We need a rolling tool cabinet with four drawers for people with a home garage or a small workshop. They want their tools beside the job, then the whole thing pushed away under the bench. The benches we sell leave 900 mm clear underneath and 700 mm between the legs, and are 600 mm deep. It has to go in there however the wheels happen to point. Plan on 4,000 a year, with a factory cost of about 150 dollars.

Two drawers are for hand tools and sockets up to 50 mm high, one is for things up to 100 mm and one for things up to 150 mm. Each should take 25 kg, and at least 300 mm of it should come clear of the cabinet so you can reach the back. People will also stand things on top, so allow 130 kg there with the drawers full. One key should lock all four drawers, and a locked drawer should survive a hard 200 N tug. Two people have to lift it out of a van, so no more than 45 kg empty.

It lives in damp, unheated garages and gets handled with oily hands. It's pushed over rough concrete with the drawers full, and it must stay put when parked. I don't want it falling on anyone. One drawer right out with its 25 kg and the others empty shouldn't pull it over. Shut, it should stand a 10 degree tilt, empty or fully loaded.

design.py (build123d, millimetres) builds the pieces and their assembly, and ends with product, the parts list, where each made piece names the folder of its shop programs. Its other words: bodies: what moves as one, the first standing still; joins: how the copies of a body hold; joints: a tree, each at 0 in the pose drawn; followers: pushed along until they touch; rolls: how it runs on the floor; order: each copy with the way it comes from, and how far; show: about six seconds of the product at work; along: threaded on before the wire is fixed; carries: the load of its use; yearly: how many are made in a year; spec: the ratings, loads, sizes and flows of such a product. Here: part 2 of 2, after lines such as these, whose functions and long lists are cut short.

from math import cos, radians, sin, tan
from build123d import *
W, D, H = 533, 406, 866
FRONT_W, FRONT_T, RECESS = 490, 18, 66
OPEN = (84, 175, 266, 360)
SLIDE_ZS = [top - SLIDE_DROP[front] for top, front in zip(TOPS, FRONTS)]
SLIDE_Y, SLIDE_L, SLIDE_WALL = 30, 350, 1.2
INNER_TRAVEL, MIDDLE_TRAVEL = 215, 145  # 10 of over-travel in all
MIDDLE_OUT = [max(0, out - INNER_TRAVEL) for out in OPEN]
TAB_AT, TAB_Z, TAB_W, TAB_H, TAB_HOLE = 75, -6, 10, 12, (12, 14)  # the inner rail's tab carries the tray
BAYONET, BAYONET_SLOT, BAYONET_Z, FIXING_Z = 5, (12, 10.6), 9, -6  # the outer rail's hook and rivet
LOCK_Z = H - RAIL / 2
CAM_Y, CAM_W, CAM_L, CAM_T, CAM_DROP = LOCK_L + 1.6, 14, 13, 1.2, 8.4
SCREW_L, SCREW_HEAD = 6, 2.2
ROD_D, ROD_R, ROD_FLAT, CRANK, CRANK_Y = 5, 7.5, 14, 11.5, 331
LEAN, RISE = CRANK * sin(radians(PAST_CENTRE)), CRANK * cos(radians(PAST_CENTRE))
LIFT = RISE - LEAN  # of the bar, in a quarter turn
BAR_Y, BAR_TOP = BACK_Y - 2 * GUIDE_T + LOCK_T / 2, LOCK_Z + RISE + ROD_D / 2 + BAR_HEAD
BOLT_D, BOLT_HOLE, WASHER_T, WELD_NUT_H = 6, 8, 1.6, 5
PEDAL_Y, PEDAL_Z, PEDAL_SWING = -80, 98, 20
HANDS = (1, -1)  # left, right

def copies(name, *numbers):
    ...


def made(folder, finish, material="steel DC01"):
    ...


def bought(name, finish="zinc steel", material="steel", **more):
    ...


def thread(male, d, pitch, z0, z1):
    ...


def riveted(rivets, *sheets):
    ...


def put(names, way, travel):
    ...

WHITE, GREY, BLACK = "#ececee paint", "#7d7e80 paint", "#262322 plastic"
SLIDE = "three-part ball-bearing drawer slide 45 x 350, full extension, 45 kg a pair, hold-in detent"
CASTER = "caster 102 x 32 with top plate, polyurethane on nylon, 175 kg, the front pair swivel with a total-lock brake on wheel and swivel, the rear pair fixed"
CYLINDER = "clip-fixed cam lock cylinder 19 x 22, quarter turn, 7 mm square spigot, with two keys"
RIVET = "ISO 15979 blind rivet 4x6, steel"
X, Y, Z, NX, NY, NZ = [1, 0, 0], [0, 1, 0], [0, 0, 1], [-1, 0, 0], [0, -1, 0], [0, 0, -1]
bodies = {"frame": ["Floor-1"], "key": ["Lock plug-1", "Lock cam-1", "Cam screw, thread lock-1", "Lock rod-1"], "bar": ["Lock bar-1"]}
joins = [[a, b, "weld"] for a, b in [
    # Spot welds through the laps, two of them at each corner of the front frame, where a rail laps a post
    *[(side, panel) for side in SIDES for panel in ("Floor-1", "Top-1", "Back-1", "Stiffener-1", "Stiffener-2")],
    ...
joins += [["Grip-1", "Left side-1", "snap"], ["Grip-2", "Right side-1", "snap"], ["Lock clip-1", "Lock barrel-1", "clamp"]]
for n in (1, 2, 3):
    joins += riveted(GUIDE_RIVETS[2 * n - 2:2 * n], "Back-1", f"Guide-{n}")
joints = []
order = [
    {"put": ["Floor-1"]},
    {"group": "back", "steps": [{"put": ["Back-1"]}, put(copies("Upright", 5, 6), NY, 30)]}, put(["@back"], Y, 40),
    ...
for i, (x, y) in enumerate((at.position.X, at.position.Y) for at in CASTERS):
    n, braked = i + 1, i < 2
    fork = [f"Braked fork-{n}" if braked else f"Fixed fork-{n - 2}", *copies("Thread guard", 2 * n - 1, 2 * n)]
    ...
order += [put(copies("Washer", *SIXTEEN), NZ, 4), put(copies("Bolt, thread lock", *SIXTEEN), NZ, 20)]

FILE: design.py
for i, (size, k) in enumerate((("Shallow", 1), ("Shallow", 2), ("Medium", 1), ("Deep", 1))):
    n, box, face = i + 1, f"{size} tray-{k}", f"{size} front-{k}"
    near, far = copies(f"{size} end", 2 * k - 1, 2 * k)
    inners, levers = [f"Left inner rail-{n}", f"Right inner rail-{n}"], copies("Release lever", n, n + 4)
    rivets, pull_rivets = [copies("Rivet", m + 8, m + 16) for m in (n, n + 4)], copies("Rivet", n + 24, n + 28)
    trim = [f"{name}-{n}" for name in ("Hook", "Pull", "Left cap", "Right cap", "Liner")]
    bodies[f"drawer {n}"] = [box, near, far, face, *trim, *inners, *levers, *rivets[0], *rivets[1], *pull_rivets]
    joins += [[near, box, "weld"], [far, box, "weld"], [face, near, "weld"], [f"Hook-{n}", far, "weld"],
              [f"Left cap-{n}", f"Pull-{n}", "snap"], [f"Right cap-{n}", f"Pull-{n}", "snap"], [f"Liner-{n}", box, "rests"]]
    joins += riveted(pull_rivets, f"Pull-{n}", face) + riveted(rivets[0], inners[0], box) + riveted(rivets[1], inners[1], box)
    stage, out = {"type": "slide", "at": [0, SLIDE_Y, SLIDE_ZS[i]], "axis": NY}, OPEN[i] - MIDDLE_OUT[i]
    joints.append(stage | {"name": f"drawer {n}", "on": f"middle rail {n}", "moves": f"drawer {n}", "range": [-out, INNER_TRAVEL - out]})
    for side, hand, m in zip(("Left", "Right"), HANDS, (n, n + 4)):
        name, rail = f"middle rail {m}", f"Middle rail-{m}"
        joins += riveted([f"Rivet-{m}"], f"{side} outer rail-{n}", f"Upright-{3 - hand}")
        bodies[name] = [rail]
        # At the end of its own travel each inner rail takes its middle rail along, so both move as one
        joints.append(stage | {"name": name, "on": "frame", "moves": name, "range": [-MIDDLE_OUT[i], MIDDLE_TRAVEL - MIDDLE_OUT[i]],
                               "after": {f"drawer {n}": INNER_TRAVEL - out}})
        order += [{"put": [f"{side} outer rail-{n}", rail], "path": [[0, -BAYONET, 0], [30 * hand, 0, 0]]},
                  put([f"Rivet-{m}"], [hand, 0, 0], 30) | {"aside": {rail: [0, -30, 0]}}]
    order += [{"group": f"drawer {n}", "steps": [
                  {"put": [box]}, put([near], NY, 30), put([far], Y, 30), put([face], NY, 30), put([f"Hook-{n}"], NZ, 30),
                  put([f"Pull-{n}"], X, FRONT_W + 10), put(pull_rivets, Y, 20), put([f"Left cap-{n}"], NX, 20), put([f"Right cap-{n}"], X, 20),
                  put([f"Liner-{n}"], Z, 200),
                  *[{"put": [rail, lever], "path": [[0, 0, -TAB_H - 0.4], [-20 * hand, 0, 0]]} for rail, lever, hand in zip(inners, levers, HANDS)],
                  put(rivets[0], NX, 20), put(rivets[1], X, 20)]},
              put([f"@drawer {n}"], NY, D + 20)]

shut, wide = ({joint["name"]: joint["range"][end] for joint in joints if joint["type"] == "slide"} for end in (0, 1))
joints += [{"name": "key", "type": "hinge", "on": "frame", "moves": "key", "at": [0, 0, LOCK_Z], "axis": Y, "range": [0, 90],
            "holds_by": ["Lock plug-1", "Lock barrel-1"]},
           {"name": "bar", "type": "slide", "on": "frame", "moves": "bar", "at": [0, BAR_Y, LOCK_Z], "axis": Z, "range": [-LIFT, CRANK - RISE]}]

product = {
    "name": "Rolling tool cabinet with four drawers",
    "yearly": 4000,
    "pieces": {
        **{name: made(name.lower().replace(" ", "_"), WHITE) for name in (
            "Floor", "Top", "Back", "Left side", "Right side", "Upright", "Stiffener")},
        "Caster channel": made("caster_channel", WHITE, "mild steel S235"),
        "Runner": made("runner", WHITE, "mild steel S235"),
        **{f"{size} {kind}": made(f"{size.lower()}_{kind}", GREY) for size in ("Shallow", "Medium", "Deep") for kind in ("tray", "end", "front")},
        "Hook": made("hook", GREY),
        **{name: made(name.lower().replace(" ", "_"), "zinc steel") for name in ("Lock bar", "Guide", "Lock cam")},
        "Lock rod": made("lock_rod", "zinc steel", "structural steel S355"),
        "Pull": made("pull", "aluminium", "aluminium 6063-T6"),
        "Left cap": made("left_cap", BLACK, "ABS"),
        "Right cap": made("right_cap", BLACK, "ABS"),
        "Grip": made("grip", BLACK, "ABS"),
        "Liner": made("liner", "black foam", "foam"),
        **{name: bought(SLIDE, grams=190) for name in ("Left outer rail", "Right outer rail")},
        "Middle rail": bought(SLIDE, grams=170),
        **{name: bought(SLIDE) for name in ("Left inner rail", "Right inner rail")},
        "Release lever": bought(SLIDE, BLACK, "acetal (POM)"),
        "Caster plate": bought(CASTER, grams=190),
        **{name: bought(CASTER) for name in ("Braked fork", "Fixed fork")},
        "Pedal": bought(CASTER, "#38383a plastic", "PA6"),
        "Tyre": bought(CASTER, "black rubber", "polyurethane rubber"),
        "Hub": bought(CASTER, "#d8d8d8 plastic", "PA6"),
        "Thread guard": bought(CASTER, "#5c5d5f plastic", "PP"),
        "Lock barrel": bought(CYLINDER, "chrome", "zinc"),
        "Lock plug": bought(CYLINDER, "chrome", "zinc", threads=thread(False, 4, 0.7, 0.2 - CAM_Y - CAM_T, SCREW_L + 1 - CAM_Y)),
        "Lock clip": bought("horseshoe spring clip for a 19 mm lock", "blackened steel", "spring steel", flexible=True),
        "Cam screw, thread lock": bought("ISO 7380-2 flanged button head screw M4x6", threads=thread(True, 4, 0.7, 0, -SCREW_L)),
        "Weld nut": bought("DIN 929 weld nut M6", WHITE, threads=thread(False, BOLT_D, 1, 0, WELD_NUT_H)),
        **{name: bought(RIVET, set=True) for name in ("Rivet", "Guide rivet")},
        "Bolt, thread lock": {"bought": "ISO4017 M6x16"},
        "Washer": {"bought": "ISO7089 M6"}},
    "bodies": bodies,
    "joins": joins,
    "joints": joints,
    "followers": [{"joint": "bar", "between": ["Lock bar-1", "Lock rod-1"], "toward": -1}],
    "rolls": {"along": Y, "wheels": [[f"wheel {n}", f"Tyre-{n}"] for n in (1, 2, 3, 4)]},
    "order": order,
    "show": [{"move": shut, "seconds": 1.5}, {"move": {"key": 90}, "seconds": 0.6},
             {"move": {"brake 1": PEDAL_SWING, "brake 2": PEDAL_SWING}, "seconds": 0.4},
             {"move": {"roll": 200}, "seconds": 1.2}, {"move": {"brake 1": 0, "brake 2": 0, "key": 0}, "seconds": 0.6},
             {"move": {name: wide[name] for name in ("drawer 2", "middle rail 2", "middle rail 6")}, "seconds": 1.2}],
    # It is parked with the pedals facing the user, which locks the front wheels 36 ahead of their swivels. Even with them swung inward,
    # one drawer right out of the otherwise empty cabinet tips it only above 32 kg; fully laden and shut, it tips at about 11 degrees
    "carries": [{"on": ["Top-1"], "newtons": 1490}] + [{"on": [bodies[f"drawer {n}"][0]], "newtons": 295} for n in (1, 2, 3, 4)],
    "spec": {"size": [W, None, H], "work": [{"drive": "key", "by": "finger", "out": "bar", "travel": LIFT, "newtons": 10}]},
}
